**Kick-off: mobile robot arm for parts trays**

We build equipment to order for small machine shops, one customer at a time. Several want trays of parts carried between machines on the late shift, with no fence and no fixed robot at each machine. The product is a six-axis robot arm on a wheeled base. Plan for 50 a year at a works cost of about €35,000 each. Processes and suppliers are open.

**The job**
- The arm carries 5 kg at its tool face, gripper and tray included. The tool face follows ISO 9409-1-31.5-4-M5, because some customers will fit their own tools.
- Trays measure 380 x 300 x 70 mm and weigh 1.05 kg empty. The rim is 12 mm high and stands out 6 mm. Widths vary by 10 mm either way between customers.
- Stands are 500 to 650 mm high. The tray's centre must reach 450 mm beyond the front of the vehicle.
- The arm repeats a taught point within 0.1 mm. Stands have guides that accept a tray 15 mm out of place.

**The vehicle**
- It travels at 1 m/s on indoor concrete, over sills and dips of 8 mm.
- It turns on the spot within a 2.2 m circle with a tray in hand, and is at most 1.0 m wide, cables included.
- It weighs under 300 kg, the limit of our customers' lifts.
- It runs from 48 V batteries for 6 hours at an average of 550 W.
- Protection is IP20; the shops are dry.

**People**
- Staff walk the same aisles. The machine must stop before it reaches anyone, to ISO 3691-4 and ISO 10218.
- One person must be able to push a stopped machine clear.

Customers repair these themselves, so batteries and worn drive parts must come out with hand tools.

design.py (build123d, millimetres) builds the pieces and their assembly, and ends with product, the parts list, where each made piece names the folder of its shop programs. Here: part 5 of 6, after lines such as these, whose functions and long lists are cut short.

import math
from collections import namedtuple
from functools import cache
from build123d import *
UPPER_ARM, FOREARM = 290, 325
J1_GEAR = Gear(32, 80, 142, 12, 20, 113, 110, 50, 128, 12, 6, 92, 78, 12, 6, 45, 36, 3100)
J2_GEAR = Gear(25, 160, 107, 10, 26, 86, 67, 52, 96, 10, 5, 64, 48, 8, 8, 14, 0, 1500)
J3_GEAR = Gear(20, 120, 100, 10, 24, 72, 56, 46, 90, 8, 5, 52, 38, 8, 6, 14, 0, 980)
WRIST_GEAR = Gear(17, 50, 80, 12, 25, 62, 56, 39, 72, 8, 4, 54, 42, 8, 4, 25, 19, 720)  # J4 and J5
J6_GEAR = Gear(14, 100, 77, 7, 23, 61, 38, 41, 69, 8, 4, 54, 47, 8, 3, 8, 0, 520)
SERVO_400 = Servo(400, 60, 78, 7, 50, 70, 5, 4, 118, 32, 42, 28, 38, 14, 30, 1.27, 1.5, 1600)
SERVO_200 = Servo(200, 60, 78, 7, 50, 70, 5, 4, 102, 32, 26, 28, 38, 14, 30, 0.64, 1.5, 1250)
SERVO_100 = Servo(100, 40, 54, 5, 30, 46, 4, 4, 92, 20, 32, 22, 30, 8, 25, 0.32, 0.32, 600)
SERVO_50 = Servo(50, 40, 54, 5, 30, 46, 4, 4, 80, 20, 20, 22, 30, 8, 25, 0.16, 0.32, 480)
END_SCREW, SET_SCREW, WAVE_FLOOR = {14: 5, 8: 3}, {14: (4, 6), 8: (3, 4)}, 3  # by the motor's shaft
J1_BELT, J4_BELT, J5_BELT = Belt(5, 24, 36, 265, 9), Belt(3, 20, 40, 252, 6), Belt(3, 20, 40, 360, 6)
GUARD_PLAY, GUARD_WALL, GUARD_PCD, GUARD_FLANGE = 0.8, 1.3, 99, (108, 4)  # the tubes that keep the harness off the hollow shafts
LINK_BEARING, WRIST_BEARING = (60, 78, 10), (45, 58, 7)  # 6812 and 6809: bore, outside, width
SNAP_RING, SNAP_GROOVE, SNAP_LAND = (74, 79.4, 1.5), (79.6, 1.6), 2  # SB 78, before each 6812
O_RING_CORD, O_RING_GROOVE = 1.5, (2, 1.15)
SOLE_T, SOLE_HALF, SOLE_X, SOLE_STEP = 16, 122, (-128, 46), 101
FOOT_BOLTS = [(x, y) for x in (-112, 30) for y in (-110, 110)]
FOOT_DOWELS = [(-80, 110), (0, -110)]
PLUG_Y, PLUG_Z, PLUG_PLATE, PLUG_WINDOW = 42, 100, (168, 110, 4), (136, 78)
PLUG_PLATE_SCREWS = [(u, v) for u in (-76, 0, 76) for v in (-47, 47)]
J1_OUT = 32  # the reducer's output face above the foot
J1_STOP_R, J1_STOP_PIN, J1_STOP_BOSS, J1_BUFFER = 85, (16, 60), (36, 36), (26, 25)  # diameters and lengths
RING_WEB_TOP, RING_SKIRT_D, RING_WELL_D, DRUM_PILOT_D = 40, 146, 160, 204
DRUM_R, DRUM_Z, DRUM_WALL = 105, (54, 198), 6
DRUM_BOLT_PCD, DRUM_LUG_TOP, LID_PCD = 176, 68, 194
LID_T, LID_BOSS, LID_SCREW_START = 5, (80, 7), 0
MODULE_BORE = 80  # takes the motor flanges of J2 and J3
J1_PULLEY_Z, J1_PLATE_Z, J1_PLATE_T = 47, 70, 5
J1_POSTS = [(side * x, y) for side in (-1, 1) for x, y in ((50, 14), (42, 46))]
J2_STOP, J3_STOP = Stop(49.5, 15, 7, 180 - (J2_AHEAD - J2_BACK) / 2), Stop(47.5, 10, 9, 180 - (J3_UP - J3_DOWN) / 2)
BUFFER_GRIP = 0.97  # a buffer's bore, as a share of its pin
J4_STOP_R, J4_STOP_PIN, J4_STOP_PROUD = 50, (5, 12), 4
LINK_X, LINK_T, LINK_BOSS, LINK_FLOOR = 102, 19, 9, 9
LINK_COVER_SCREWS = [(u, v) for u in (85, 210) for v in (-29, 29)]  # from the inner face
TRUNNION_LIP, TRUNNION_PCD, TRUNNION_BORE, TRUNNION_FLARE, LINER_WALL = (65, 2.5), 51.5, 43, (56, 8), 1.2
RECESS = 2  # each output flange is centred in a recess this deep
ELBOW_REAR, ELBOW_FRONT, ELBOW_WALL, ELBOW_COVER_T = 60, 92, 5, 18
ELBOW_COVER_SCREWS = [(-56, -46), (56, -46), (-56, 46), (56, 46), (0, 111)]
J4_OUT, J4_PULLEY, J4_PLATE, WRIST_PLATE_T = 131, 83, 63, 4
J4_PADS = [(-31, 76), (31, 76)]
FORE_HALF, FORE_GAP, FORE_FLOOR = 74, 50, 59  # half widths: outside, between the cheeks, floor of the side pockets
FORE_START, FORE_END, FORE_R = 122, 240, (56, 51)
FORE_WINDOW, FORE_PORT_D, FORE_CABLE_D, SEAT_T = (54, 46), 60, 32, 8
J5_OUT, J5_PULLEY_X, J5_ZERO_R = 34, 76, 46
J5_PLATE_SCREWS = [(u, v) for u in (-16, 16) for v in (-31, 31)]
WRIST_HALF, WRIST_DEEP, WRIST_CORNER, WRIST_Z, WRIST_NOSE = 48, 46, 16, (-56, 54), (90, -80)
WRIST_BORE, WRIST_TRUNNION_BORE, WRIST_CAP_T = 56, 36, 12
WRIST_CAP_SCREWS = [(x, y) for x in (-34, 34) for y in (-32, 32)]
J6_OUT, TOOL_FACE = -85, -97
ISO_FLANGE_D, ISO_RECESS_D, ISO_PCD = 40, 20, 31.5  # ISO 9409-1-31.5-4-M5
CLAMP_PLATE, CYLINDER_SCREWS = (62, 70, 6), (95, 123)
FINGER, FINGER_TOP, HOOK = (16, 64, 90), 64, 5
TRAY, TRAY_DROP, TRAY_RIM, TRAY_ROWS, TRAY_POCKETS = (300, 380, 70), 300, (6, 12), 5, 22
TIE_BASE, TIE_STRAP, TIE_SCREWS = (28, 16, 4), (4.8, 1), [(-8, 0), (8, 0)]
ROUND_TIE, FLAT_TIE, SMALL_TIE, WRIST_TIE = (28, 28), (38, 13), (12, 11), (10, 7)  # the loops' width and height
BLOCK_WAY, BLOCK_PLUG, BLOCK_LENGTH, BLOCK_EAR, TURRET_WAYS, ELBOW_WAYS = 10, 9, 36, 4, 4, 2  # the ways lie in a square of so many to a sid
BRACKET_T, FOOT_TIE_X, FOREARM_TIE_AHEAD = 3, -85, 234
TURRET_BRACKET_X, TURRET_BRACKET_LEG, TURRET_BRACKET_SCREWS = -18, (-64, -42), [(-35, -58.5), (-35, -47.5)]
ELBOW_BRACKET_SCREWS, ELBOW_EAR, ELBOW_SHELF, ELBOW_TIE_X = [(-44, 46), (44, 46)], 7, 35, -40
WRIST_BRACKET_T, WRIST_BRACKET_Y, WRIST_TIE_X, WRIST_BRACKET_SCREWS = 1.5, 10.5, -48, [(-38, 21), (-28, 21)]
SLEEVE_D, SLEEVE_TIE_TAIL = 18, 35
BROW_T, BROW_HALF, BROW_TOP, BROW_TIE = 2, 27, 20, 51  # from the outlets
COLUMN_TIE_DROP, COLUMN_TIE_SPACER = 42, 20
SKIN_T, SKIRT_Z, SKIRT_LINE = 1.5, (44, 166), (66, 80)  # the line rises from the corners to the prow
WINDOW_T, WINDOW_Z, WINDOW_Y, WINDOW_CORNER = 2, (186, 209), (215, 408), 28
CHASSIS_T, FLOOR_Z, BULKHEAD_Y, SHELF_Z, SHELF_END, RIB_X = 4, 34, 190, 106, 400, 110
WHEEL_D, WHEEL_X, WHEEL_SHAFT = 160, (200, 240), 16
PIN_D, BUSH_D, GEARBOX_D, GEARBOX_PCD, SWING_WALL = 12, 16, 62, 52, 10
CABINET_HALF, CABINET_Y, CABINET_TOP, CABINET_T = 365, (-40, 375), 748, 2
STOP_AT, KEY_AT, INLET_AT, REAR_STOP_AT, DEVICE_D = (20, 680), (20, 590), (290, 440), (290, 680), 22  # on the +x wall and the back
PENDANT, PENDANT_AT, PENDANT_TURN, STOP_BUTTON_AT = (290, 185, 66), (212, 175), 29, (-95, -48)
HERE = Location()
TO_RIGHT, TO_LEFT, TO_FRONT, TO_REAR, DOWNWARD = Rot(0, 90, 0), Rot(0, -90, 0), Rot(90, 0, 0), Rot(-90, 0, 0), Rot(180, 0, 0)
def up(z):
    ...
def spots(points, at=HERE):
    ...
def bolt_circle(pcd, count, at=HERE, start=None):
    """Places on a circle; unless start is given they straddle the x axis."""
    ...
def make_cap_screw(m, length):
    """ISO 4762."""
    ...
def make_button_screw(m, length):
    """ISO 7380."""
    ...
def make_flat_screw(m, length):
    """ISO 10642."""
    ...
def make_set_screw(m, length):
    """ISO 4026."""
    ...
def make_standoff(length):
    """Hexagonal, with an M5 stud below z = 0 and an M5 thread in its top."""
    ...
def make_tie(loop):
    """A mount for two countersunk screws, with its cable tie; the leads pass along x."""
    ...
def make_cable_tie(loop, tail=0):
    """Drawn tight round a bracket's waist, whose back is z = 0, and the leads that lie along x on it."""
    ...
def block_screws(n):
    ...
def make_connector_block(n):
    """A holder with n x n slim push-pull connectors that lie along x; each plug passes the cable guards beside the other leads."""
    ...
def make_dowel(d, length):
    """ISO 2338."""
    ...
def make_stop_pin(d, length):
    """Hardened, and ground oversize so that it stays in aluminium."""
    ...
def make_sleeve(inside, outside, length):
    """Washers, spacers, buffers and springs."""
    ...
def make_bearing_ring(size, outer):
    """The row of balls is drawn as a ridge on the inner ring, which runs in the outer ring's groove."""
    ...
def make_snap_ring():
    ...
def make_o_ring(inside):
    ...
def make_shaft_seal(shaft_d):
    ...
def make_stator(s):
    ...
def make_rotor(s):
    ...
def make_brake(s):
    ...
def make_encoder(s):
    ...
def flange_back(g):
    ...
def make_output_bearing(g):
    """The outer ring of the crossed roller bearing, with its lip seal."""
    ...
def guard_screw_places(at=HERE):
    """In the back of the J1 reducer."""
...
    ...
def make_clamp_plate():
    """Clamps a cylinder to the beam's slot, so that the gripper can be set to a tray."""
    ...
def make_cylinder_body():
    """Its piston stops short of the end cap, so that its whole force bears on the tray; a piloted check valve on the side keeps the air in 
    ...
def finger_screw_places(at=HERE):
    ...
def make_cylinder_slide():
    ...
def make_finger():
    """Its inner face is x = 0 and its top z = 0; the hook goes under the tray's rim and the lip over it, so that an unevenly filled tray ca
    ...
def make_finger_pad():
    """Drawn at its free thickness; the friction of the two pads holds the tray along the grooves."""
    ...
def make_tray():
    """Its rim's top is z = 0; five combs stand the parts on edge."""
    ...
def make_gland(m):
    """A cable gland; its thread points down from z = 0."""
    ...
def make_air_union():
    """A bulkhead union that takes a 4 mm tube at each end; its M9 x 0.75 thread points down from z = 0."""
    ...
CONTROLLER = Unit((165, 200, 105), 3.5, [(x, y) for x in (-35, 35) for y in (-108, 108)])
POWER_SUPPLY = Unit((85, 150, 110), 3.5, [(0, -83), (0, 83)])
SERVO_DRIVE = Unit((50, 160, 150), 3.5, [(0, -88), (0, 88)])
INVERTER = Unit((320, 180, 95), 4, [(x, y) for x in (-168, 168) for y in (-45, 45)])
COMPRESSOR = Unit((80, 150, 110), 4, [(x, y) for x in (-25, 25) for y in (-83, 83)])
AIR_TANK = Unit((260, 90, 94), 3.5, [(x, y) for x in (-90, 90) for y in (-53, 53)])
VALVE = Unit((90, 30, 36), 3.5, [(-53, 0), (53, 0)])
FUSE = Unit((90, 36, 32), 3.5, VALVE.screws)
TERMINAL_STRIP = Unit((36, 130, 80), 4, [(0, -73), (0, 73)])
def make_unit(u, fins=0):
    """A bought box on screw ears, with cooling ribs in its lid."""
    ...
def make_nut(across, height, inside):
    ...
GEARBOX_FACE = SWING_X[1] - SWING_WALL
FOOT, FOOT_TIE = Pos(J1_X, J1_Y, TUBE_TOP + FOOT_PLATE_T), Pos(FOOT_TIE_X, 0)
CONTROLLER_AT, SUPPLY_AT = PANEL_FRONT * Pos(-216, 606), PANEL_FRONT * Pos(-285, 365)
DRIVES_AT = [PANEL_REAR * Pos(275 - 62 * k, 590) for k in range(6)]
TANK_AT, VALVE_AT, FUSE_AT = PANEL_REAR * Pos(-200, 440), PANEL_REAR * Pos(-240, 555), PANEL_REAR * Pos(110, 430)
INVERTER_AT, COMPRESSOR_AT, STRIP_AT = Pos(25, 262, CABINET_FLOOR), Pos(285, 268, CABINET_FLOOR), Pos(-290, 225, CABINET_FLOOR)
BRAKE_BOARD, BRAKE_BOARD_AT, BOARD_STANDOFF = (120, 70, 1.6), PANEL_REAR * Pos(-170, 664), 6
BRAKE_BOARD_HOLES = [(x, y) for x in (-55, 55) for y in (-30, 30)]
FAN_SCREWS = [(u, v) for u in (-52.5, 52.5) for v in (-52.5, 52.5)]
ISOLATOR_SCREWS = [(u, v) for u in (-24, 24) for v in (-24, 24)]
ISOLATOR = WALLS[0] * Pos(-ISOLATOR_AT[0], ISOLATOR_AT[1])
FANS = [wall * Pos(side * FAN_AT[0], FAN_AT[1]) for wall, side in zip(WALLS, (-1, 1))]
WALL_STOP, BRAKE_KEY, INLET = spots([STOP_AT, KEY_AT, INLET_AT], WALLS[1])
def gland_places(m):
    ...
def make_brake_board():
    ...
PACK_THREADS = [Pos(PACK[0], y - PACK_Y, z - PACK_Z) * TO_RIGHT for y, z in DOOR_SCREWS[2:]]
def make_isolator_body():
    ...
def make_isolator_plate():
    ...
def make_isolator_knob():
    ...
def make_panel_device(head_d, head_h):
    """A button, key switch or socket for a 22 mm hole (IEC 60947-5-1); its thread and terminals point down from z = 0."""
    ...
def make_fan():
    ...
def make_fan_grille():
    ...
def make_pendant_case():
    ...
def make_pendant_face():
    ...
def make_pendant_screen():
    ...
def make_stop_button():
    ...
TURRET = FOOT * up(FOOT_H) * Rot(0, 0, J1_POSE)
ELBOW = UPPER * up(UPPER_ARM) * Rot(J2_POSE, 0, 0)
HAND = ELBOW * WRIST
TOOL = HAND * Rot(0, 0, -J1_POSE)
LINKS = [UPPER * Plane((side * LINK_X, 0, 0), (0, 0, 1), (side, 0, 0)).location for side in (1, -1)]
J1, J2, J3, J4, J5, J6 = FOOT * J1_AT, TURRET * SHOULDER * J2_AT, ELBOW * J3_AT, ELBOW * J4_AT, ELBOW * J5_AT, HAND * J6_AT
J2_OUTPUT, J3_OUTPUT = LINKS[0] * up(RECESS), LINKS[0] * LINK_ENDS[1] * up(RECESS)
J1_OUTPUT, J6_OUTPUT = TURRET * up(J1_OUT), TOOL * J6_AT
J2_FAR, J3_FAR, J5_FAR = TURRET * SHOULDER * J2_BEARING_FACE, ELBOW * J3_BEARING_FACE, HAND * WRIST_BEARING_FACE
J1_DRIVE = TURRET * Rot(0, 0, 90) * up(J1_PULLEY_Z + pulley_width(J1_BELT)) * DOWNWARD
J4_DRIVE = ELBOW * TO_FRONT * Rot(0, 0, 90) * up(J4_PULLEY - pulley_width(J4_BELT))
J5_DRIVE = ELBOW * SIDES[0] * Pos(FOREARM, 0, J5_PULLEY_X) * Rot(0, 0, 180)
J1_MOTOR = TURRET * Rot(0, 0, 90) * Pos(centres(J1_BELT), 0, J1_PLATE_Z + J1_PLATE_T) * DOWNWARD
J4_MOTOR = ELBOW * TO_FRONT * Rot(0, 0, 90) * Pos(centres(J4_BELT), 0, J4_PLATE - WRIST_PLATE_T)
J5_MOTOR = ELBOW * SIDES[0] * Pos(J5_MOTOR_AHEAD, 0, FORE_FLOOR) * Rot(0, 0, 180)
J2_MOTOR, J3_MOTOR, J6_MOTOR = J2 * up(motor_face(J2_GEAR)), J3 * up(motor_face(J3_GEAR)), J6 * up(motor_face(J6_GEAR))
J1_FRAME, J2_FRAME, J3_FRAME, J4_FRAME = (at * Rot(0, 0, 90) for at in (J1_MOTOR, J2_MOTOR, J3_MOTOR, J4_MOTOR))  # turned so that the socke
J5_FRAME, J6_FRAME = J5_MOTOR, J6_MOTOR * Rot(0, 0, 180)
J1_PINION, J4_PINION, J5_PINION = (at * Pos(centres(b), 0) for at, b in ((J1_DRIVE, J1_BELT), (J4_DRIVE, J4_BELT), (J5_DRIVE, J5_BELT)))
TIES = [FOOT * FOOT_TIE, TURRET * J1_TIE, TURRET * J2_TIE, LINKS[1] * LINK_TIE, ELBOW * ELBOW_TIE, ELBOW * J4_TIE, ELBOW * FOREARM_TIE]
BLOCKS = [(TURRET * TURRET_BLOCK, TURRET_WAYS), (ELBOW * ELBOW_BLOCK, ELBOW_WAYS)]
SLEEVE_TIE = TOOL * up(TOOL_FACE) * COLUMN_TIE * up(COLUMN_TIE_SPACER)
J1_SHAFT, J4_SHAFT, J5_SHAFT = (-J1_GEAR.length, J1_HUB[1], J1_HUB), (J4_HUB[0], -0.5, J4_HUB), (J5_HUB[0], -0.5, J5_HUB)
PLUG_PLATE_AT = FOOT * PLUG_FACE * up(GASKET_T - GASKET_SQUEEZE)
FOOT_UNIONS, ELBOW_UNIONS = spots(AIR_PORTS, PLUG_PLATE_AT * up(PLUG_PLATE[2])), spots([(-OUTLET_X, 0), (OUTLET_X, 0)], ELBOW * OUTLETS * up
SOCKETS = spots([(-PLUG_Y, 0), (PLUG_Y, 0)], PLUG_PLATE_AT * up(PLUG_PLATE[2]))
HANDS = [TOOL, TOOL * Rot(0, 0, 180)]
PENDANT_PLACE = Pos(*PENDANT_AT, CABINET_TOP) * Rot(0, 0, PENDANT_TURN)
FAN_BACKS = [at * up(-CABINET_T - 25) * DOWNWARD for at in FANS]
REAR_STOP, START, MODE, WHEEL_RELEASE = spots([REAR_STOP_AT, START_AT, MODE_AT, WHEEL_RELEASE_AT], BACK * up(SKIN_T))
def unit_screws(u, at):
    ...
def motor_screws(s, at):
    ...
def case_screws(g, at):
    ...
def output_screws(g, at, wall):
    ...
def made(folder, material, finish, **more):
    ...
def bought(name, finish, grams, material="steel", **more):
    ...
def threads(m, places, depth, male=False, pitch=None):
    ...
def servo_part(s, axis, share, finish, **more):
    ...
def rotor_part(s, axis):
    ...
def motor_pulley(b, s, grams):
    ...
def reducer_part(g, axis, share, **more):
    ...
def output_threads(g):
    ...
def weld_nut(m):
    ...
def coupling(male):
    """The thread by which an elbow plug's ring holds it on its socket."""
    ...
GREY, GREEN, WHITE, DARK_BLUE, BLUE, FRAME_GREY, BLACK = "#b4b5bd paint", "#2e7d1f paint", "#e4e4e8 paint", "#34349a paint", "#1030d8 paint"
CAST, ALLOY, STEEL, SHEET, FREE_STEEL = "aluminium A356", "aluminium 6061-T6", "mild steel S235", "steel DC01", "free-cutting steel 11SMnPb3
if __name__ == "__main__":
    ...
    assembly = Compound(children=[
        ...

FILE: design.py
        *[at * make_unit(SERVO_DRIVE, 4) for at in DRIVES_AT],  # Servo drive
        TANK_AT * make_unit(AIR_TANK),  # Air tank-1
        VALVE_AT * make_unit(VALVE),  # Gripper valve-1
        FUSE_AT * make_unit(FUSE),  # Main fuse-1
        *[at * make_cap_screw(4, 8) for at in unit_screws(CONTROLLER, CONTROLLER_AT) + unit_screws(POWER_SUPPLY, SUPPLY_AT)],  # Front unit screw
        *[p * make_cap_screw(4, 8) for u, at in [*((SERVO_DRIVE, at) for at in DRIVES_AT), (AIR_TANK, TANK_AT), (VALVE, VALVE_AT), (FUSE, FUSE_AT)] for p in unit_screws(u, at)],  # Rear unit screw
        INVERTER_AT * make_unit(INVERTER, 20),  # Inverter-1
        COMPRESSOR_AT * make_unit(COMPRESSOR, 6),  # Compressor-1
        STRIP_AT * make_unit(TERMINAL_STRIP),  # Arm terminal strip-1
        *[at * make_cap_screw(4, 8) for at in unit_screws(INVERTER, INVERTER_AT) + unit_screws(COMPRESSOR, COMPRESSOR_AT) + unit_screws(TERMINAL_STRIP, STRIP_AT)],  # Floor unit screw
        *[at * make_sleeve(3.2, 6, BOARD_STANDOFF) for at in spots(BRAKE_BOARD_HOLES, BRAKE_BOARD_AT)],  # Board spacer
        BRAKE_BOARD_AT * up(BOARD_STANDOFF) * make_brake_board(),  # Brake board-1
        *[at * make_cap_screw(3, 12) for at in spots(BRAKE_BOARD_HOLES, BRAKE_BOARD_AT * up(BOARD_STANDOFF + BRAKE_BOARD[2]))],  # Board screw
        ISOLATOR * make_isolator_body(),  # Isolator body-1
        ISOLATOR * make_isolator_plate(),  # Isolator plate-1
        ISOLATOR * make_isolator_knob(),  # Isolator knob-1
        *[at * make_cap_screw(4, 16) for at in spots(ISOLATOR_SCREWS, ISOLATOR * up(4))],  # Isolator screw
        *[at * make_panel_device(40, 30) for at in [WALL_STOP, REAR_STOP]],  # Fixed emergency stop
        BRAKE_KEY * make_panel_device(26, 20),  # Brake release switch-1
        INLET * make_panel_device(30, 20),  # Charging inlet-1
        START * make_panel_device(24, 19),  # Start button-1
        MODE * make_panel_device(26, 22),  # Mode switch-1
        WHEEL_RELEASE * make_panel_device(28, 19),  # Wheel brake button-1
        *[at * DOWNWARD * make_nut(27, 5, DEVICE_D) for at in [*(p * up(-CABINET_T) for p in (WALL_STOP, BRAKE_KEY, INLET)), *(p * up(-SKIN_T) for p in (REAR_STOP, START, MODE, WHEEL_RELEASE))]],  # Panel device nut
        *[at * make_fan() for at in FANS],  # Cooling fan
        *[at * make_fan_grille() for at in FANS],  # Fan grille
        *[p * make_button_screw(4, 16) for at in FANS for p in spots(FAN_SCREWS, at * up(5))],  # Fan screw
        *[at * make_fan_grille() for at in FAN_BACKS],  # Inner fan guard
        *[p * make_button_screw(4, 12) for at in FAN_BACKS for p in spots(FAN_SCREWS, at * up(5))],  # Inner guard screw
        *[at * make_gland(32) for at in gland_places(32)],  # Large gland
        *[at * up(-CABINET_T) * DOWNWARD * make_nut(41, 6, 32) for at in gland_places(32)],  # Large gland nut
        *[at * make_gland(20) for at in gland_places(20)],  # Small gland
        *[at * up(-CABINET_T) * DOWNWARD * make_nut(26, 6, 20) for at in gland_places(20)],  # Small gland nut
        PENDANT_PLACE * make_pendant_case(),  # Pendant case-1
        PENDANT_PLACE * make_pendant_face(),  # Pendant face-1
        PENDANT_PLACE * make_pendant_screen(),  # Pendant screen-1
        PENDANT_PLACE * Pos(*STOP_BUTTON_AT, PENDANT[2]) * make_stop_button(),  # Emergency stop button-1
        # foot and J1
        FOOT * make_foot(),  # Foot-1
        *[at * make_cap_screw(10, 30) for at in spots(FOOT_BOLTS, FOOT * up(SOLE_T))],  # Foot bolt
        *[at * make_dowel(6, 20) for at in spots(FOOT_DOWELS, FOOT * up(-12))],  # Foot dowel
        FOOT * PLUG_FACE * make_plug_gasket(),  # Plug gasket-1
        PLUG_PLATE_AT * make_plug_plate(),  # Plug plate-1
        *[at * make_cap_screw(4, 12) for at in spots(PLUG_PLATE_SCREWS, PLUG_PLATE_AT * up(PLUG_PLATE[2]))],  # Plug plate screw
        SOCKETS[0] * make_foot_socket(POWER_KEYS),  # Foot socket-1
        SOCKETS[0] * make_elbow_plug(POWER_KEYS),  # Elbow plug-1
        SOCKETS[1] * make_foot_socket(SIGNAL_KEYS),  # Signal socket-1
        SOCKETS[1] * make_elbow_plug(SIGNAL_KEYS),  # Signal plug-1
        *[at * make_button_screw(4, 8) for at in plug_screw_places(PLUG_PLATE_AT * up(PLUG_PLATE[2] + PLUG_FLANGE_T))],  # Socket screw
        *[at * make_air_union() for at in FOOT_UNIONS],  # Foot air union
        *[at * up(-PLUG_PLATE[2]) * DOWNWARD * make_nut(11, 3, 9) for at in FOOT_UNIONS],  # Foot union nut
        PLUG_PLATE_AT * DOWNWARD * make_backup_battery(),  # Encoder battery-1
        *[at * make_cap_screw(3, 6) for at in spots(BACKUP_SCREWS, PLUG_PLATE_AT * DOWNWARD * up(3))],  # Encoder battery screw
        FOOT * J1_FOOT_STOP * up(-J1_STOP_BOSS[1]) * make_stop_pin(*J1_STOP_PIN),  # J1 stop pin-1
        FOOT * J1_FOOT_STOP * make_sleeve(BUFFER_GRIP * J1_STOP_PIN[0], *J1_BUFFER),  # J1 stop buffer-1
        J1 * make_circular_spline(J1_GEAR),  # J1 circular spline-1
        J1 * make_output_bearing(J1_GEAR),  # J1 output bearing-1
        J1_OUTPUT * make_flexspline(J1_GEAR),  # J1 flexspline-1
        J1_OUTPUT * Rot(0, 0, 90) * make_hollow_wave_generator(J1_GEAR, *J1_SHAFT),  # J1 wave generator-1
        J1 * make_j1_cable_guard(),  # J1 cable guard-1

        *[p * up(GUARD_FLANGE[1]) * make_cap_screw(4, 10) for p in guard_screw_places(J1)],  # Cable guard screw
        *[at * make_cap_screw(6, 25) for at in case_screws(J1_GEAR, J1)],  # J1 case screw
        TURRET * make_turret_ring(),  # Turret ring-1
        *[at * make_cap_screw(6, 16) for at in output_screws(J1_GEAR, J1_OUTPUT, RING_WEB_TOP - J1_OUT)],  # J1 output screw
        *[at * make_standoff(J1_PLATE_Z - RING_WEB_TOP) for at in spots(J1_POSTS, TURRET * up(RING_WEB_TOP))],  # J1 motor spacer
        J1_MOTOR * make_j1_motor_plate(),  # J1 motor plate-1
        *[at * make_cap_screw(5, 12) for at in spots(J1_POSTS, TURRET * up(J1_PLATE_Z + J1_PLATE_T))],  # J1 plate screw
        J1_FRAME * make_stator(SERVO_400),  # J1 stator-1
        J1_MOTOR * make_rotor(SERVO_400),  # J1 rotor-1
        J1_MOTOR * make_brake(SERVO_400),  # J1 brake-1
        J1_FRAME * make_encoder(SERVO_400),  # J1 encoder-1
        *[at * make_cap_screw(5, 12) for at in motor_screws(SERVO_400, J1_MOTOR)],  # J1 motor screw
        J1_DRIVE * make_driven_pulley(J1_BELT, J1_GEAR),  # J1 driven pulley-1
        J1_PINION * make_motor_pulley(J1_BELT, SERVO_400),  # J1 motor pulley-1
        J1_PINION * set_screw_place(SERVO_400) * make_set_screw(*SET_SCREW[SERVO_400.shaft_d]),  # J1 set screw-1
        J1_DRIVE * make_belt(J1_BELT),  # J1 belt-1
        # turret and J2
        TURRET * make_turret(),  # Turret-1
        *[at * make_cap_screw(8, 25) for at in bolt_circle(DRUM_BOLT_PCD, 4, TURRET * up(DRUM_LUG_TOP))],  # Drum screw
        TURRET * up(DRUM_Z[1]) * make_turret_lid(),  # Turret lid-1
        *[at * make_flat_screw(4, 12) for at in bolt_circle(LID_PCD, 4, TURRET * up(DRUM_Z[1] + LID_T), LID_SCREW_START)],  # Lid screw
        J2 * make_circular_spline(J2_GEAR),  # J2 circular spline-1
        J2 * make_output_bearing(J2_GEAR),  # J2 output bearing-1
        J2_OUTPUT * make_flexspline(J2_GEAR),  # J2 flexspline-1
        J2 * make_wave_generator(J2_GEAR, SERVO_400),  # J2 wave generator-1
        J2 * up(wave_top(J2_GEAR, SERVO_400)) * make_button_screw(5, 10),  # J2 end screw with thread lock-1
        J2 * make_motor_flange(J2_GEAR, SERVO_400, MODULE_BORE),  # J2 motor flange-1
        J2 * up(flange_back(J2_GEAR) - O_RING_GROOVE[1] / 2) * make_o_ring(o_ring_bore(J2_GEAR)),  # J2 O-ring-1
        J2_MOTOR * up(4) * make_shaft_seal(14),  # J2 shaft seal-1
        J2_FRAME * make_stator(SERVO_400),  # J2 stator-1
        J2_MOTOR * make_rotor(SERVO_400),  # J2 rotor-1
        J2_MOTOR * make_brake(SERVO_400),  # J2 brake-1
        J2_FRAME * make_encoder(SERVO_400),  # J2 encoder-1
        *[at * make_cap_screw(5, 16) for at in motor_screws(SERVO_400, J2_MOTOR)],  # J2 motor screw
        *[at * make_cap_screw(5, 25) for at in case_screws(J2_GEAR, J2)],  # J2 case screw
        J2_FAR * up(-SNAP_LAND - SNAP_GROOVE[1]) * make_snap_ring(),  # J2 snap ring-1
        J2_FAR * up(-LINK_SEAT) * make_bearing_ring(LINK_BEARING, True),  # J2 bearing outer ring-1
        J2_FAR * up(-LINK_SEAT) * make_bearing_ring(LINK_BEARING, False),  # J2 bearing inner ring-1
        # upper arm
        LINKS[0] * make_drive_link(),  # Drive link-1
        LINKS[1] * make_cable_link(),  # Cable link-1
        *[at * make_cap_screw(8, 20) for at in output_screws(J2_GEAR, J2_OUTPUT, LINK_FLOOR - RECESS)],  # J2 output screw
        *[at * make_cap_screw(6, 16) for at in output_screws(J3_GEAR, J3_OUTPUT, LINK_FLOOR - RECESS)],  # J3 output screw
        *[p * make_buffer(J2_STOP) for p in buffer_places(*STOP_GROOVES[0], LINKS[1] * LINK_ENDS[0])],  # J2 stop buffer
        *[p * make_buffer(J3_STOP) for p in buffer_places(*STOP_GROOVES[1], LINKS[1] * LINK_ENDS[1])],  # J3 stop buffer
        *[LINKS[1] * end * make_link_trunnion() for end in LINK_ENDS],  # Link trunnion
        *[LINKS[1] * end * make_trunnion_liner() for end in LINK_ENDS],  # Trunnion liner
        *[p * make_cap_screw(4, 12) for end in LINK_ENDS for p in bolt_circle(TRUNNION_PCD, 6, LINKS[1] * end * up(LINK_FLOOR))],  # Link trunnion screw
        *[at * up(LINK_T) * make_link_cover() for at in LINKS],  # Link cover
        *[p * make_cap_screw(3, 20) for at in LINKS for p in spots(LINK_COVER_SCREWS, at * up(4) * DOWNWARD)],  # Link cover screw
        # elbow, J3 and J4
        ELBOW * make_elbow_housing(),  # Elbow housing-1
        J3 * make_circular_spline(J3_GEAR),  # J3 circular spline-1
        J3 * make_output_bearing(J3_GEAR),  # J3 output bearing-1
        J3_OUTPUT * make_flexspline(J3_GEAR),  # J3 flexspline-1
        J3 * make_wave_generator(J3_GEAR, SERVO_200),  # J3 wave generator-1
        J3 * up(wave_top(J3_GEAR, SERVO_200)) * make_button_screw(5, 10),  # J3 end screw with thread lock-1
        J3 * make_motor_flange(J3_GEAR, SERVO_200, MODULE_BORE),  # J3 motor flange-1
        J3 * up(flange_back(J3_GEAR) - O_RING_GROOVE[1] / 2) * make_o_ring(o_ring_bore(J3_GEAR)),  # J3 O-ring-1
        J3_MOTOR * up(4) * make_shaft_seal(14),  # J3 shaft seal-1
        J3_FRAME * make_stator(SERVO_200),  # J3 stator-1
        J3_MOTOR * make_rotor(SERVO_200),  # J3 rotor-1
        J3_MOTOR * make_brake(SERVO_200),  # J3 brake-1
        J3_FRAME * make_encoder(SERVO_200),  # J3 encoder-1
        *[at * make_cap_screw(5, 16) for at in motor_screws(SERVO_200, J3_MOTOR)],  # J3 motor screw
        *[at * make_cap_screw(5, 25) for at in case_screws(J3_GEAR, J3)],  # J3 case screw
        J3_FAR * up(-SNAP_LAND - SNAP_GROOVE[1]) * make_snap_ring(),  # J3 snap ring-1
        J3_FAR * up(-LINK_SEAT) * make_bearing_ring(LINK_BEARING, True),  # J3 bearing outer ring-1
        J3_FAR * up(-LINK_SEAT) * make_bearing_ring(LINK_BEARING, False),  # J3 bearing inner ring-1
        J4 * make_circular_spline(WRIST_GEAR),  # J4 circular spline-1
        J4 * make_output_bearing(WRIST_GEAR),  # J4 output bearing-1
        J4 * make_flexspline(WRIST_GEAR),  # J4 flexspline-1
        J4 * Rot(0, 0, 90) * make_hollow_wave_generator(WRIST_GEAR, *J4_SHAFT),  # J4 wave generator-1
        *[at * make_cap_screw(4, 20) for at in case_screws(WRIST_GEAR, J4)],  # J4 case screw
        ELBOW * J4_STOP * up(J4_STOP_PROUD - J4_STOP_PIN[1]) * make_stop_pin(*J4_STOP_PIN),  # J4 stop pin-1
        ELBOW * J4_STOP * make_sleeve(BUFFER_GRIP * J4_STOP_PIN[0], J4_STOP_PIN[0] + 3, J4_STOP_PROUD),  # J4 stop buffer-1
        J4_MOTOR * make_j4_motor_plate(),  # J4 motor plate-1
        *[at * make_cap_screw(4, 10) for at in spots(J4_PADS, ELBOW * TO_FRONT * up(J4_PLATE - WRIST_PLATE_T) * Rot(0, 180, 0))],  # J4 plate screw with thread lock
        J4_FRAME * make_stator(SERVO_100),  # J4 stator-1
        J4_MOTOR * make_rotor(SERVO_100),  # J4 rotor-1
        J4_MOTOR * make_brake(SERVO_100),  # J4 brake-1
        J4_FRAME * make_encoder(SERVO_100),  # J4 encoder-1
        *[at * make_cap_screw(4, 10) for at in motor_screws(SERVO_100, J4_MOTOR)],  # J4 motor screw
        J4_DRIVE * make_driven_pulley(J4_BELT, WRIST_GEAR),  # J4 driven pulley-1
        J4_PINION * make_motor_pulley(J4_BELT, SERVO_100),  # J4 motor pulley-1
        J4_PINION * set_screw_place(SERVO_100) * make_set_screw(*SET_SCREW[SERVO_100.shaft_d]),  # J4 set screw-1
        J4_DRIVE * make_belt(J4_BELT),  # J4 belt-1
        ELBOW * OUTLETS * make_gland(12),  # Tool cable gland-1
        ELBOW * make_sleeve_bracket(),  # Sleeve bracket-1
        ELBOW * BROW * Pos(BROW_TIE, 0) * make_cable_tie((SLEEVE_D, SLEEVE_D + BROW_T), SLEEVE_TIE_TAIL),  # Sleeve cable tie-1
        *[at * make_air_union() for at in ELBOW_UNIONS],  # Elbow air union
        *[at * up(-ELBOW_WALL - BROW_T) * DOWNWARD * make_nut(11, 3, 9) for at in ELBOW_UNIONS],  # Elbow union nut
        ELBOW * ELBOW_BACK * Rot(0, 180, 0) * make_elbow_cover(),  # Elbow cover-1
        *[at * make_cap_screw(3, 10) for at in spots(ELBOW_COVER_SCREWS, ELBOW * ELBOW_BACK * Rot(0, 180, 0) * up(5))],  # Elbow cover screw
        # forearm and J5
        ELBOW * make_forearm(),  # Forearm-1
        J4 * make_j4_cable_guard(),  # J4 cable guard-1
        *[at * make_cap_screw(4, 16) for at in output_screws(WRIST_GEAR, J4, SEAT_T)],  # J4 output screw
        ELBOW * TO_FRONT * up(FORE_END) * make_port_plug(),  # Port plug-1
        J5 * make_circular_spline(WRIST_GEAR),  # J5 circular spline-1
        J5 * make_output_bearing(WRIST_GEAR),  # J5 output bearing-1
        J5 * make_flexspline(WRIST_GEAR),  # J5 flexspline-1
        J5 * make_hollow_wave_generator(WRIST_GEAR, *J5_SHAFT),  # J5 wave generator-1
        *[at * make_cap_screw(4, 20) for at in bolt_circle(WRIST_GEAR.case_pcd, WRIST_GEAR.case_n, J5 * up(flange_back(WRIST_GEAR)) * DOWNWARD)],  # J5 case screw
        J5_MOTOR * make_j5_motor_plate(),  # J5 motor plate-1
        *[at * make_cap_screw(4, 10) for at in spots(J5_PLATE_SCREWS, J5_MOTOR * up(WRIST_PLATE_T))],  # J5 plate screw with thread lock
        J5_FRAME * make_stator(SERVO_100),  # J5 stator-1
        J5_MOTOR * make_rotor(SERVO_100),  # J5 rotor-1
        J5_MOTOR * make_brake(SERVO_100),  # J5 brake-1
        J5_FRAME * make_encoder(SERVO_100),  # J5 encoder-1
        *[at * make_cap_screw(4, 10) for at in motor_screws(SERVO_100, J5_MOTOR)],  # J5 motor screw
        J5_DRIVE * make_driven_pulley(J5_BELT, WRIST_GEAR),  # J5 driven pulley-1
        J5_PINION * make_motor_pulley(J5_BELT, SERVO_100),  # J5 motor pulley-1
        J5_PINION * set_screw_place(SERVO_100) * make_set_screw(*SET_SCREW[SERVO_100.shaft_d]),  # J5 set screw-1
        J5_DRIVE * make_belt(J5_BELT),  # J5 belt-1
        J5_FAR * up(-WRIST_BEARING[2]) * make_bearing_ring(WRIST_BEARING, True),  # J5 bearing outer ring-1
        J5_FAR * up(-WRIST_BEARING[2]) * make_bearing_ring(WRIST_BEARING, False),  # J5 bearing inner ring-1
        ELBOW * SIDES[1] * Pos(FOREARM, 0, FORE_FLOOR) * make_wrist_trunnion(),  # Wrist trunnion-1
        *[at * make_cap_screw(4, 12) for at in bolt_circle(WRIST_GEAR.case_pcd, 4, ELBOW * SIDES[1] * Pos(FOREARM, 0, FORE_FLOOR + 4))],  # Wrist trunnion screw
        *[ELBOW * side * up(FORE_HALF) * make_forearm_cover() for side in SIDES],  # Forearm cover
        *[p * make_cap_screw(3, 10) for side in SIDES for p in spots(fore_cover_screws(), ELBOW * side * up(FORE_HALF + 5))],  # Forearm cover screw
        # wrist and J6
        HAND * make_wrist_housing(),  # Wrist housing-1
        *[at * make_cap_screw(4, 12) for at in output_screws(WRIST_GEAR, J5, J5_OUT - WRIST_BORE / 2 - 0.5)],  # J5 output screw
        J6 * make_circular_spline(J6_GEAR),  # J6 circular spline-1
        J6 * make_output_bearing(J6_GEAR),  # J6 output bearing-1
        J6_OUTPUT * make_flexspline(J6_GEAR),  # J6 flexspline-1
        J6 * make_wave_generator(J6_GEAR, SERVO_50),  # J6 wave generator-1
        J6 * up(wave_top(J6_GEAR, SERVO_50)) * make_button_screw(3, 10),  # J6 end screw with thread lock-1
        J6 * make_motor_flange(J6_GEAR, SERVO_50, WRIST_BORE),  # J6 motor flange-1
        J6 * up(flange_back(J6_GEAR) - O_RING_GROOVE[1] / 2) * make_o_ring(o_ring_bore(J6_GEAR)),  # J6 O-ring-1
        J6_MOTOR * up(4) * make_shaft_seal(8),  # J6 shaft seal-1
        J6_FRAME * make_stator(SERVO_50),  # J6 stator-1
        J6_MOTOR * make_rotor(SERVO_50),  # J6 rotor-1
        J6_MOTOR * make_brake(SERVO_50),  # J6 brake-1
        J6_FRAME * make_encoder(SERVO_50),  # J6 encoder-1
        *[at * make_cap_screw(4, 12) for at in motor_screws(SERVO_50, J6_MOTOR)],  # J6 motor screw
        *[at * make_cap_screw(4, 20) for at in case_screws(J6_GEAR, J6)],  # J6 case screw
        HAND * up(WRIST_Z[1]) * make_wrist_cap(),  # Wrist cap-1
        *[at * make_cap_screw(3, 10) for at in spots(WRIST_CAP_SCREWS, HAND * up(WRIST_Z[1] + 5))],  # Wrist cap screw
        J6_OUTPUT * make_tool_flange(),  # Tool flange-1
        *[at * make_cap_screw(3, 10) for at in output_screws(J6_GEAR, J6_OUTPUT, 5)],  # J6 output screw
        # what holds the harness
        TURRET * make_turret_bracket(),  # Turret harness bracket-1
        ELBOW * make_elbow_bracket(),  # Elbow harness bracket-1
        *[at * make_cap_screw(4, 10) for at in spots(TURRET_BRACKET_SCREWS, TURRET * up(RING_WEB_TOP + BRACKET_T)) + spots(ELBOW_BRACKET_SCREWS, ELBOW * ELBOW_BACK * Rot(0, 180, 0) * up(BRACKET_T))],  # Harness bracket screw
        TIES[0] * make_tie(ROUND_TIE),  # Foot harness tie-1
        *[at * make_tie(ROUND_TIE) for at in TIES[1:3]],  # Turret harness tie
        TIES[3] * make_tie(FLAT_TIE),  # Link harness tie-1
        TIES[4] * make_tie(FLAT_TIE),  # Elbow harness tie-1
        TIES[5] * make_tie(SMALL_TIE),  # J4 harness tie-1
        TIES[6] * make_tie(SMALL_TIE),  # Forearm harness tie-1
        *[p * make_flat_screw(4, 8) for at in TIES for p in spots(TIE_SCREWS, at * up(TIE_BASE[2]))],  # Tie screw
        TURRET * TURRET_BLOCK * make_connector_block(TURRET_WAYS),  # Turret connector block-1
        ELBOW * ELBOW_BLOCK * make_connector_block(ELBOW_WAYS),  # Elbow connector block-1
        *[p * make_cap_screw(4, 8) for at, n in BLOCKS for p in spots(block_screws(n), at * up(BLOCK_EAR))],  # Connector block screw
        HAND * make_wrist_bracket(),  # Wrist harness bracket-1
        *[at * make_button_screw(3, 6) for at in spots(WRIST_BRACKET_SCREWS, HAND * up(WRIST_Z[1] + WRIST_BRACKET_T))],  # Wrist bracket screw
        HAND * Pos(WRIST_TIE_X, WRIST_BRACKET_Y) * TO_FRONT * make_cable_tie(WRIST_TIE),  # Wrist cable tie-1
        SLEEVE_TIE * make_tie((SLEEVE_D, SLEEVE_D)),  # Gripper sleeve tie-1
        *[at * make_sleeve(4.3, 8, COLUMN_TIE_SPACER) for at in spots(TIE_SCREWS, SLEEVE_TIE * up(-COLUMN_TIE_SPACER))],  # Sleeve tie spacer
        *[at * make_flat_screw(4, 30) for at in spots(TIE_SCREWS, SLEEVE_TIE * up(TIE_BASE[2]))],  # Sleeve tie screw
        # gripper and tray
        TOOL * Pos(ISO_PCD / 2, 0, TOOL_FACE - 6) * make_dowel(5, 12),  # Tool dowel-1
        TOOL * up(TOOL_FACE) * make_gripper_column(),  # Gripper column-1
        TOOL * up(CYLINDER_TOP) * make_gripper_beam(),  # Gripper beam-1
        *[at * make_cap_screw(5, 90) for at in bolt_circle(ISO_PCD, 4, TOOL * up(CYLINDER_TOP) * DOWNWARD)],  # Gripper screw
        *[at * Pos(sum(CYLINDER_SCREWS) / 2, 0, BEAM_TOP) * make_clamp_plate() for at in HANDS],  # Clamp plate
        *[at * up(CYLINDER_TOP) * make_cylinder_body() for at in HANDS],  # Cylinder body
        *[at * up(CYLINDER_TOP) * make_cylinder_slide() for at in HANDS],  # Cylinder slide
        *[at * Pos(x, 0, BEAM_TOP + CLAMP_PLATE[2]) * make_cap_screw(6, 22) for at in HANDS for x in CYLINDER_SCREWS],  # Cylinder screw
        *[at * FINGER_AT * make_finger() for at in HANDS],  # Finger
        *[at * FINGER_AT * make_finger_pad() for at in HANDS],  # Finger pad
        *[p * up(FINGER[0] - 6) * make_cap_screw(5, 16) for at in HANDS for p in finger_screw_places(at * FINGER_AT)],  # Finger screw
        TOOL * up(-TRAY_DROP) * make_tray(),  # Tray-1
    ])

    product = {
        "name": "Mobile manipulator: six-axis robot arm on a wheeled base",
        "yearly": 50,
        "pieces": {
            "Floor pan": made("floor_pan", STEEL, BLACK),
            "Bulkhead": made("bulkhead", STEEL, BLACK),
            "Shelf rib": made("shelf_rib", STEEL, BLACK),
            "Caster shelf": made("caster_shelf", STEEL, BLACK),
            "Deck post": made("deck_post", STEEL, BLACK),
            "Swing cheek": made("swing_cheek", STEEL, BLACK),
            "Caster nut": weld_nut(6),
            "Deck nut": weld_nut(6),
            "Chassis grommet": bought("rubber grommet 30 x 4", "black rubber", 4, "rubber"),
            "Swing arm": made("swing_arm", ALLOY, "aluminium"),
            "Swing bush": bought("flanged sintered bronze bush 12 x 16 x 12", "bronze", 9, "sintered bronze"),
            "Swing pin": made("swing_pin", "steel C45", "blackened steel"),
            "Swing pin clip": {"bought": "DIN6799 10"},
            "Wheel spring": made("wheel_spring", "spring steel", "blackened steel"),
            "Spring cap": made("spring_cap", FREE_STEEL, "zinc steel"),
            "Spring bolt": {"bought": "ISO4762 M8x160", "finish": "blackened steel"},
            "Spring bolt jam nut": {"bought": "ISO4032 M8"},
            "Spring bolt nut": {"bought": "ISO7040 M8"},
            "Jack screw": {"bought": "ISO4017 M8x70", "finish": "blackened steel"},
            "Jack screw nut": {"bought": "ISO4035 M8"},
            "Wheel motor": bought("brushless wheel gear motor 48 V 400 W with planetary gearbox 20:1, 24 N m at the output, brake 30 N m at the output, sine-cosine safety encoder and plug-in leads", "black paint", 2500, threads=threads(5, bolt_circle(GEARBOX_PCD, 4), 10)),
            "Wheel motor shaft": bought("brushless wheel gear motor 48 V 400 W with planetary gearbox 20:1, 24 N m at the output, brake 30 N m at the output, sine-cosine safety encoder and plug-in leads", "steel", 300, threads=threads(6, [up(WHEEL_X[1] - GEARBOX_FACE - 10.5)], 15.5)),
            "Wheel motor screw": {"bought": "ISO4762 M5x16", "finish": "blackened steel"},
            "Wheel motor plate": made("wheel_motor_plate", ALLOY, "aluminium"),
            "Wheel motor plate screw": {"bought": "ISO4762 M5x16", "finish": "blackened steel"},
            "Wheel hub": bought("drive wheel 160 x 40, polyurethane on aluminium, keyed bore 16", "aluminium", 700, "aluminium"),
            "Tyre": bought("drive wheel 160 x 40, polyurethane on aluminium, keyed bore 16", "dark grey plastic", 290, "polyurethane"),
            "Wheel washer": bought("shaft end washer 6.6 x 24 x 2", "zinc steel", 7),
            "Wheel screw with thread lock": {"bought": "ISO4762 M6x16", "finish": "blackened steel"},
            "Caster plate": bought("swivel caster 75 x 26, 120 kg, plate 70 x 70", "zinc steel", 220),
            "Caster fork": bought("swivel caster 75 x 26, 120 kg, plate 70 x 70", "zinc steel", 260),
            "Caster wheel": bought("swivel caster 75 x 26, 120 kg, plate 70 x 70", "dark grey plastic", 160, "polyurethane"),
            "Caster screw": {"bought": "ISO4762 M6x16", "finish": "blackened steel"},
            "Floor hatch": made("floor_hatch", STEEL, BLACK),
            "Hatch screw": {"bought": "ISO7380 M4x8"},
            "Base battery": bought("LiFePO4 battery 48 V 20 Ah with management board, thermistor, 40 A fuse, enable input, CAN, and a charge port with 25 A fuse that CAN switches and that blocks reverse current", "black plastic", 9500, "ABS"),
            "Wheel driver": bought("two-channel servo driver 48 V, 2 x 30 A peak, with quick stop input, safe torque off, encoder loop-through, terminals to free the brakes from outside, and 24 V 5 A output", "black paint", 700, "aluminium"),
            "Navigation computer": bought("fanless navigation computer 24 V 30 W with inertial sensor, CAN and a connector for an outside Wi-Fi antenna", "aluminium", 900, "aluminium"),
            "Base unit screw": {"bought": "ISO4762 M4x8", "finish": "blackened steel"},
            "Safety scanner": bought("safety laser scanner 24 V 4 W, 270 degrees, 5 m, four fields chosen by two input pairs, two OSSD outputs and Ethernet", "black plastic", 450, "PC"),
            "Scanner spacer": bought("steel spacer 4.3 x 8 x 12", "zinc steel", 3.4),
            "Scanner screw": {"bought": "ISO4762 M4x20", "finish": "blackened steel"},
            "Flank scanner spacer": bought("steel spacer 4.3 x 8 x 37", "zinc steel", 10.4),
            "Flank scanner screw": {"bought": "ISO4762 M4x45", "finish": "blackened steel"},
            "Charge block": made("charge_block", "PA12", "black plastic"),
            "Charge contact": made("charge_contact", "brass C260", "brass"),
            "Contact screw": {"bought": "ISO4762 M3x6", "finish": "blackened steel"},
            "Charge block screw": {"bought": "ISO7380 M4x12"},
            "Slot window": made("slot_window", "PC", "#0e0e46 plastic"),
            "Antenna": bought("self-adhesive Wi-Fi antenna 70 x 16 with coaxial lead", "black plastic", 5, "ABS"),
            "Lamp lens": made("lamp_lens", "PETG", "#4d7dff plastic"),
            "Lamp board": made("lamp_board", "FR4", "green plastic"),
            "Lamp screw": {"bought": "TAPPING 2.9x9.5"},
            "Skirt": made("skirt", SHEET, WHITE),
            "Rubbing strip": bought("self-adhesive PVC rubbing strip 19 x 5, 620 long", "#e4e4e8 plastic", 75, "PVC"),
            "Skirt screw": {"bought": "ISO7380 M4x8"},
            "Side panel": made("side_panel", SHEET, WHITE),
            "Panel screw": {"bought": "ISO7380 M4x6"},
            "Window insert": bought("knurled press-in insert M4 with collar", "brass", 2, "brass", threads=threads(4, [up(CHASSIS_T)], CHASSIS_T + WINDOW_T)),
            "Tongue screw": {"bought": "ISO7380 M4x8"},
            "Deck": made("deck", STEEL, FRAME_GREY),
            "Arm tube": made("arm_tube", STEEL, FRAME_GREY),
            "Cabinet tube": made("cabinet_tube", STEEL, FRAME_GREY),
            "Cabinet nut": weld_nut(8),
            "Foot plate": made("foot_plate", STEEL, FRAME_GREY),
            "Deck screw": {"bought": "ISO10642 M6x16"},
            "Deck grommet": bought("rubber grommet 30 x 6", "black rubber", 3, "rubber"),
            "Battery shelf": made("battery_shelf", STEEL, FRAME_GREY),
            "Battery guide": made("battery_guide", STEEL, FRAME_GREY),
            "Battery socket": bought("blind-mate battery socket 75 A with insert floating 1.5 mm, tapered guide pins, charge and signal contacts", "black plastic", 130, "PA6"),
            "Battery socket screw": {"bought": "ISO4762 M4x8", "finish": "blackened steel"},
            "Arm battery": bought("LiFePO4 battery 48 V 60 Ah with management board, thermistor, 63 A fuse, enable input with precharge, CAN, and a charge port with 25 A fuse that CAN switches and that blocks reverse current",
                                  "dark grey plastic", 24000, "ABS", threads=threads(4, PACK_THREADS, 10)),
            "Battery box": made("battery_box", SHEET, BLUE),
            "Battery box back": made("battery_box_back", SHEET, BLUE),
            "Battery box end": made("battery_box_end", SHEET, BLUE),
            "Battery box door": made("battery_box_door", SHEET, BLUE),
            "Battery door screw": {"bought": "ISO7380 M4x10"},
            "Battery box screw": {"bought": "ISO4762 M4x8", "finish": "blackened steel"},
            "Box grommet": bought("rubber grommet 30 x 1.5", "black rubber", 2, "rubber"),
            "Cabinet hood": made("cabinet_hood", SHEET, DARK_BLUE),
            "Cabinet floor": made("cabinet_floor", STEEL, DARK_BLUE),
            "Floor grommet": bought("rubber grommet 30 x 4", "black rubber", 4, "rubber"),
            "Partition": made("partition", STEEL, "#1c1c50 paint"),
            "Partition grommet": bought("rubber grommet 30 x 5", "black rubber", 4, "rubber"),
            "Front frame": made("front_frame", SHEET, DARK_BLUE),
            "Front panel nut": weld_nut(4),
            "Front panel": made("front_panel", SHEET, DARK_BLUE),
            "Panel grommet": bought("rubber grommet 30 x 1.5, slit", "black rubber", 2, "rubber"),
            "Front panel screw": {"bought": "ISO7380 M4x8"},
            "Rear frame": made("rear_frame", SHEET, DARK_BLUE),
            "Back panel nut": weld_nut(4),
            "Back panel": made("back_panel", SHEET, DARK_BLUE),
            "Back panel screw": {"bought": "ISO7380 M4x8"},
            "Side hatch nut": weld_nut(4),
            "Side hatch": made("side_hatch", SHEET, DARK_BLUE),
            "Side hatch screw": {"bought": "ISO7380 M4x8"},
            "Cabinet bolt": {"bought": "ISO4762 M8x16", "finish": "blackened steel"},
            "Earth lug": bought("earth ring terminals M4 with toothed washer", "brass", 0.7, "copper"),
            "Earth screw": {"bought": "ISO4762 M4x6", "finish": "blackened steel"},
            "Panel earth screw": {"bought": "ISO7380 M4x8"},
            "Panel earth nut": {"bought": "ISO4032 M4"},
            "Mounting rail": bought("top hat rail EN 60715, 35 x 7.5 x 384", "zinc steel", 130),
            "Rear rail": bought("top hat rail EN 60715, 35 x 7.5 x 90", "zinc steel", 30),
            "Rail screw": {"bought": "ISO7380 M4x6"},
            "Residual current breaker": bought("residual current breaker 230 V 25 A 30 mA, 4 modules, with rail clip", "#e2e2dc plastic", 330, "PA6"),
            "Residual current toggle": bought("residual current breaker 230 V 25 A 30 mA, 4 modules, with rail clip", "#d04838 plastic", 5, "PA6"),
            "Drive breaker": bought("circuit breaker 230 V 6 A, one pole, with rail clip", "#e8e8ea plastic", 100, "PA6"),
            "Breaker toggle": bought("circuit breaker 230 V 6 A, one pole, with rail clip", "black plastic", 3, "PA6"),
            "Contactor": bought("safety contactor 230 V 18 A, 24 V coil with suppressor, and mirror contact, with rail clip", "#2c3430 plastic", 340, "PA6"),
            "Safety relay": bought("programmable two-channel safety relay 24 V, PL e, 8 safe inputs and 4 safe outputs, timers, and bus for further modules, with rail clip", "dark grey plastic", 200, "PA6"),

            "Safety extension": bought("extension module for the safety relay, 12 safe inputs and 8 safe outputs 24 V 2 A, with rail clip", "dark grey plastic", 180, "PA6"),
            "Speed monitor": bought("safe speed and standstill module for the safety relay, for two sine-cosine encoders, with rail clip", "dark grey plastic", 150, "PA6"),
            "Terminal block": bought("fused terminal block 24 V, 8 ways with fuses of 1 to 6 A, with rail clip", "grey plastic", 95, "PA6"),
            "Upright duct": bought("self-adhesive slotted wiring duct 42 x 62 x 232", "#9fb0cc plastic", 130, "PVC"),
            "Level duct": bought("self-adhesive slotted wiring duct 42 x 62 x 386", "#9fb0cc plastic", 210, "PVC"),
            "Arm controller": bought("six-axis motion controller 24 V 40 W with EtherCAT and digital outputs", "#14162e paint", 2200, "aluminium"),
            "Controller plug": bought("six-axis motion controller 24 V 40 W with EtherCAT and digital outputs", "white plastic", 15, "PA6"),
            "Power supply": bought("DC converter 48 V to 24 V 20 A, with input fuse and current limit", "#30222c paint", 1100, "aluminium"),
            "Servo drive": bought("AC servo drive 230 V 400 W, 9 A peak, with separate 24 V control supply, quick stop input, braking resistor and safe torque off", "dark grey plastic", 900, "PC"),
            "Air tank": bought("air reservoir 1.5 l, 10 bar, with 24 V 10 A pressure switch, relief valve, non-return valve, drain and regulator", "aluminium", 1200, "aluminium"),
            "Gripper valve": bought("5/2 bistable solenoid valve 24 V 1 W", "grey plastic", 160, "aluminium"),
            "Main fuse": bought("fuse holder with 58 V 63 A fuse", "black plastic", 120, "PA6"),
            "Front unit screw": {"bought": "ISO4762 M4x8", "finish": "blackened steel"},
            "Rear unit screw": {"bought": "ISO4762 M4x8", "finish": "blackened steel"},
            "Inverter": bought("sine inverter 48 V to 230 V, 2000 W, neutral bonded to earth", "aluminium", 4600, "aluminium"),
            "Compressor": bought("air compressor 24 V 60 W, 6 bar", "black paint", 1700, "aluminium"),
            "Arm terminal strip": bought("covered terminal strip, 74 ways, 13 A", "grey plastic", 320, "PA6"),
            "Floor unit screw": {"bought": "ISO4762 M4x8", "finish": "blackened steel"},
            "Board spacer": bought("nylon spacer 3.2 x 6 x 6", "white plastic", 0.2, "PA6"),
            "Brake board": made("brake_board", "FR4", "green plastic"),
            "Board screw": {"bought": "ISO4762 M3x12", "finish": "blackened steel"},
            "Isolator body": bought("main isolator switch, two poles 60 V DC 63 A, with auxiliary contact, red on yellow", "black plastic", 180, "PA6", threads=threads(4, spots(ISOLATOR_SCREWS, up(-CABINET_T)), 12)),
            "Isolator plate": bought("main isolator switch, two poles 60 V DC 63 A, with auxiliary contact, red on yellow", "#e0a820 plastic", 45, "PA6"),
            "Isolator knob": bought("main isolator switch, two poles 60 V DC 63 A, with auxiliary contact, red on yellow", "#a01c14 plastic", 20, "PA6"),
            "Isolator screw": {"bought": "ISO4762 M4x16", "finish": "blackened steel"},
            "Fixed emergency stop": bought("emergency stop switch 22 mm with two forced break contacts", "#c82028 plastic", 45, "PA6", threads=threads(DEVICE_D, [HERE], 12, True, 1)),
            "Brake release switch": bought("spring-return key switch 22 mm, two contacts 24 V 5 A", "black plastic", 45, "PA6", threads=threads(DEVICE_D, [HERE], 12, True, 1)),
            "Charging inlet": bought("keyed charging socket 22 mm, 58 V 30 A, with cap", "black plastic", 35, "PA6", threads=threads(DEVICE_D, [HERE], 12, True, 1)),
            "Start button": bought("push button 22 mm, one make contact", "blue plastic", 30, "PA6", threads=threads(DEVICE_D, [HERE], 12, True, 1)),
            "Mode switch": bought("key selector switch 22 mm, teach and automatic, key free in both, one contact for each", "black plastic", 50, "PA6", threads=threads(DEVICE_D, [HERE], 12, True, 1)),
            "Wheel brake button": bought("shrouded push button 22 mm, two make contacts 24 V 5 A", "yellow plastic", 35, "PA6", threads=threads(DEVICE_D, [HERE], 12, True, 1)),
            "Panel device nut": bought("lock nut M22 x 1", "black plastic", 3, "PA6", threads=threads(DEVICE_D, [up(5)], 5, False, 1)),
            "Cooling fan": bought("fan 120 x 25, 24 V 4 W, with M4 inserts", "black plastic", 160, "PBT", threads=threads(4, spots(FAN_SCREWS, up(-CABINET_T)), 25)),
            "Fan grille": bought("fan guard 120 with filter mat", "black plastic", 45, "ABS"),
            "Fan screw": {"bought": "ISO7380 M4x16"},
            "Inner fan guard": bought("fan guard 120", "black plastic", 40, "ABS"),
            "Inner guard screw": {"bought": "ISO7380 M4x12"},
            "Large gland": bought("cable gland M32 x 1.5", "black plastic", 40, "PA6", threads=threads(32, [HERE], 14.4, True, 1.5)),
            "Large gland nut": bought("gland lock nut M32 x 1.5", "black plastic", 10, "PA6", threads=threads(32, [up(6)], 6, False, 1.5)),
            "Small gland": bought("cable gland M20 x 1.5", "black plastic", 14, "PA6", threads=threads(20, [HERE], 9, True, 1.5)),
            "Small gland nut": bought("gland lock nut M20 x 1.5", "black plastic", 3, "PA6", threads=threads(20, [up(6)], 6, False, 1.5)),
            "Pendant case": bought("teach pendant 24 V with 8 inch screen, enabling switch and emergency stop button", "black plastic", 800, "ABS"),
            "Pendant face": bought("teach pendant 24 V with 8 inch screen, enabling switch and emergency stop button", "white plastic", 220, "ABS"),
            "Pendant screen": bought("teach pendant 24 V with 8 inch screen, enabling switch and emergency stop button", "#d0d0d8 plastic", 150, "PC"),
            "Emergency stop button": bought("teach pendant 24 V with 8 inch screen, enabling switch and emergency stop button", "#c82028 plastic", 30, "PA6"),
            "Foot": made("foot", CAST, "#a2a8ae paint"),
            "Foot bolt": {"bought": "ISO4762 M10x30", "finish": "blackened steel"},
            "Foot dowel": {"bought": "ISO2338 6x20"},
            "Plug gasket": made("plug_gasket", "rubber NBR", "black rubber"),
            "Plug plate": made("plug_plate", STEEL, "zinc steel"),
            "Plug plate screw": {"bought": "ISO4762 M4x12", "finish": "blackened steel"},
            "Foot socket": bought("circular power connector, 62 mm square flange, 37 ways 250 V 13 A, pins in the flanged half, keys at 90 and 215 degrees, shell earthed, with elbow plug and threaded coupling ring", "aluminium", 110, "aluminium", threads=coupling(True)),
            "Elbow plug": bought("circular power connector, 62 mm square flange, 37 ways 250 V 13 A, pins in the flanged half, keys at 90 and 215 degrees, shell earthed, with elbow plug and threaded coupling ring", "aluminium", 260, "aluminium", threads=coupling(False)),
            "Signal socket": bought("circular signal connector, 62 mm square flange, 48 ways 5 A, pins in the plug, keys at 90 and 305 degrees, shell earthed, with elbow plug and threaded coupling ring", "aluminium", 110, "aluminium", threads=coupling(True)),
            "Signal plug": bought("circular signal connector, 62 mm square flange, 48 ways 5 A, pins in the plug, keys at 90 and 305 degrees, shell earthed, with elbow plug and threaded coupling ring", "aluminium", 260, "aluminium", threads=coupling(False)),
            "Socket screw": {"bought": "ISO7380 M4x8"},
            "Foot air union": bought("push-in bulkhead union M9 x 0.75, 4 mm tube", "chrome", 7, "brass", threads=threads(9, [HERE], 11, True, 0.75)),
            "Foot union nut": bought("thin nut M9 x 0.75", "chrome", 1, "brass", threads=threads(9, [up(3)], 3, False, 0.75)),
            "Encoder battery": bought("encoder backup battery 3.6 V 2.6 Ah in holder", "black plastic", 45, "ABS"),
            "Encoder battery screw": {"bought": "ISO4762 M3x6", "finish": "blackened steel"},
            "J1 stop pin": bought("hardened oversize dowel pin 16.04 x 60", "steel", 94, "bearing steel 100Cr6"),
            "J1 stop buffer": bought("urethane buffer sleeve 16 x 26 x 25, 95 Shore A", "black rubber", 10, "TPU"),
            "J1 circular spline": reducer_part(J1_GEAR, "J1", 0.35, threads=threads(4, guard_screw_places(), 8)),
            "J1 output bearing": reducer_part(J1_GEAR, "J1", 0.2),
            "J1 flexspline": reducer_part(J1_GEAR, "J1", 0.33, threads=output_threads(J1_GEAR)),
            "J1 wave generator": reducer_part(J1_GEAR, "J1", 0.12),
            "J1 cable guard": made("j1_cable_guard", "PA12", "white plastic"),
            "Cable guard screw": {"bought": "ISO4762 M4x10", "finish": "blackened steel"},
            "J1 case screw": {"bought": "ISO4762 M6x25", "finish": "blackened steel"},
            "Turret ring": made("turret_ring", ALLOY, GREY),
            "J1 output screw": {"bought": "ISO4762 M6x16", "finish": "blackened steel"},
            "J1 motor spacer": bought("hexagon standoff M5 x 30, male and female", "zinc steel", 12, threads=threads(5, [HERE], 8, True) + threads(5, [up(J1_PLATE_Z - RING_WEB_TOP)], 12)),
            "J1 motor plate": made("j1_motor_plate", STEEL, "zinc steel"),
            "J1 plate screw": {"bought": "ISO4762 M5x12", "finish": "blackened steel"},
            "J1 stator": servo_part(SERVO_400, "J1", 0.55, BLACK),
            "J1 rotor": rotor_part(SERVO_400, "J1"),
            "J1 brake": servo_part(SERVO_400, "J1", 0.23, "aluminium"),
            "J1 encoder": servo_part(SERVO_400, "J1", 0.05, "red plastic"),
            "J1 motor screw": {"bought": "ISO4762 M5x12", "finish": "blackened steel"},
            "J1 driven pulley": bought("timing pulley HTD 5M, 36 teeth, no flanges, bore with two flats", "aluminium", 28, "aluminium"),
            "J1 motor pulley": motor_pulley(J1_BELT, SERVO_400, 42),
            "J1 set screw": {"bought": "ISO4026 M4x6", "finish": "blackened steel"},
            "J1 belt": bought("toothed belt HTD 265-5M-9, 5 mm pitch", "black rubber", 10, "rubber"),
            "Turret": made("turret", CAST, GREY),
            "Drum screw": {"bought": "ISO4762 M8x25", "finish": "blackened steel"},
            "Turret lid": made("turret_lid", ALLOY, "#d4d5dc paint"),
            "Lid screw": {"bought": "ISO10642 M4x12"},
            "J2 circular spline": reducer_part(J2_GEAR, "J2", 0.35),
            "J2 output bearing": reducer_part(J2_GEAR, "J2", 0.2),
            "J2 flexspline": reducer_part(J2_GEAR, "J2", 0.33, threads=output_threads(J2_GEAR)),
            "J2 wave generator": reducer_part(J2_GEAR, "J2", 0.12),
            "J2 end screw with thread lock": {"bought": "ISO7380 M5x10"},
            "J2 motor flange": made("j2_motor_flange", ALLOY, "aluminium"),
            "J2 O-ring": {"bought": "ORING 72x1.5"},
            "J2 shaft seal": bought("shaft seal DIN 3760, 14 x 24 x 6, NBR", "black rubber", 3, "rubber NBR"),
            "J2 stator": servo_part(SERVO_400, "J2", 0.55, BLACK),
            "J2 rotor": rotor_part(SERVO_400, "J2"),
            "J2 brake": servo_part(SERVO_400, "J2", 0.23, "aluminium"),
            "J2 encoder": servo_part(SERVO_400, "J2", 0.05, "red plastic"),
            "J2 motor screw": {"bought": "ISO4762 M5x16", "finish": "blackened steel"},
            "J2 case screw": {"bought": "ISO4762 M5x25", "finish": "blackened steel"},
            "J2 snap ring": bought("snap ring SB 78, circlip for a 78 mm bore", "blackened steel", 7, "spring steel", flexible=True),
            "J2 bearing outer ring": bought("ball bearing 6812-2RS", "steel", 52),
            "J2 bearing inner ring": bought("ball bearing 6812-2RS", "steel", 52),
            "J2 stop buffer": bought("urethane buffer 17 x 13, 95 Shore A", "black rubber", 3.5, "TPU"),
            "Drive link": made("drive_link", ALLOY, GREEN),
            "Cable link": made("cable_link", ALLOY, GREEN),
            "J2 output screw": {"bought": "ISO4762 M8x20", "finish": "blackened steel"},
            "J3 output screw": {"bought": "ISO4762 M6x16", "finish": "blackened steel"},
            "Link trunnion": made("link_trunnion", "steel C45", "blackened steel"),
            "Trunnion liner": made("trunnion_liner", "PA12", "white plastic"),
            "Link trunnion screw": {"bought": "ISO4762 M4x12", "finish": "blackened steel"},
            "Link cover": made("link_cover", ALLOY, GREEN),
            "Link cover screw": {"bought": "ISO4762 M3x20", "finish": "blackened steel"},
            "Elbow housing": made("elbow_housing", CAST, GREY),
            "J3 circular spline": reducer_part(J3_GEAR, "J3", 0.35),
            "J3 output bearing": reducer_part(J3_GEAR, "J3", 0.2),
            "J3 flexspline": reducer_part(J3_GEAR, "J3", 0.33, threads=output_threads(J3_GEAR)),
            "J3 wave generator": reducer_part(J3_GEAR, "J3", 0.12),
            "J3 end screw with thread lock": {"bought": "ISO7380 M5x10"},
            "J3 motor flange": made("j3_motor_flange", ALLOY, "aluminium"),
            "J3 O-ring": {"bought": "ORING 61x1.5"},
            "J3 shaft seal": bought("shaft seal DIN 3760, 14 x 24 x 6, NBR", "black rubber", 3, "rubber NBR"),
            "J3 stator": servo_part(SERVO_200, "J3", 0.55, BLACK),
            "J3 rotor": rotor_part(SERVO_200, "J3"),
            "J3 brake": servo_part(SERVO_200, "J3", 0.23, "aluminium"),
            "J3 encoder": servo_part(SERVO_200, "J3", 0.05, "red plastic"),
            "J3 motor screw": {"bought": "ISO4762 M5x16", "finish": "blackened steel"},
            "J3 case screw": {"bought": "ISO4762 M5x25", "finish": "blackened steel"},
            "J3 snap ring": bought("snap ring SB 78, circlip for a 78 mm bore", "blackened steel", 7, "spring steel", flexible=True),
            "J3 bearing outer ring": bought("ball bearing 6812-2RS", "steel", 52),
            "J3 bearing inner ring": bought("ball bearing 6812-2RS", "steel", 52),
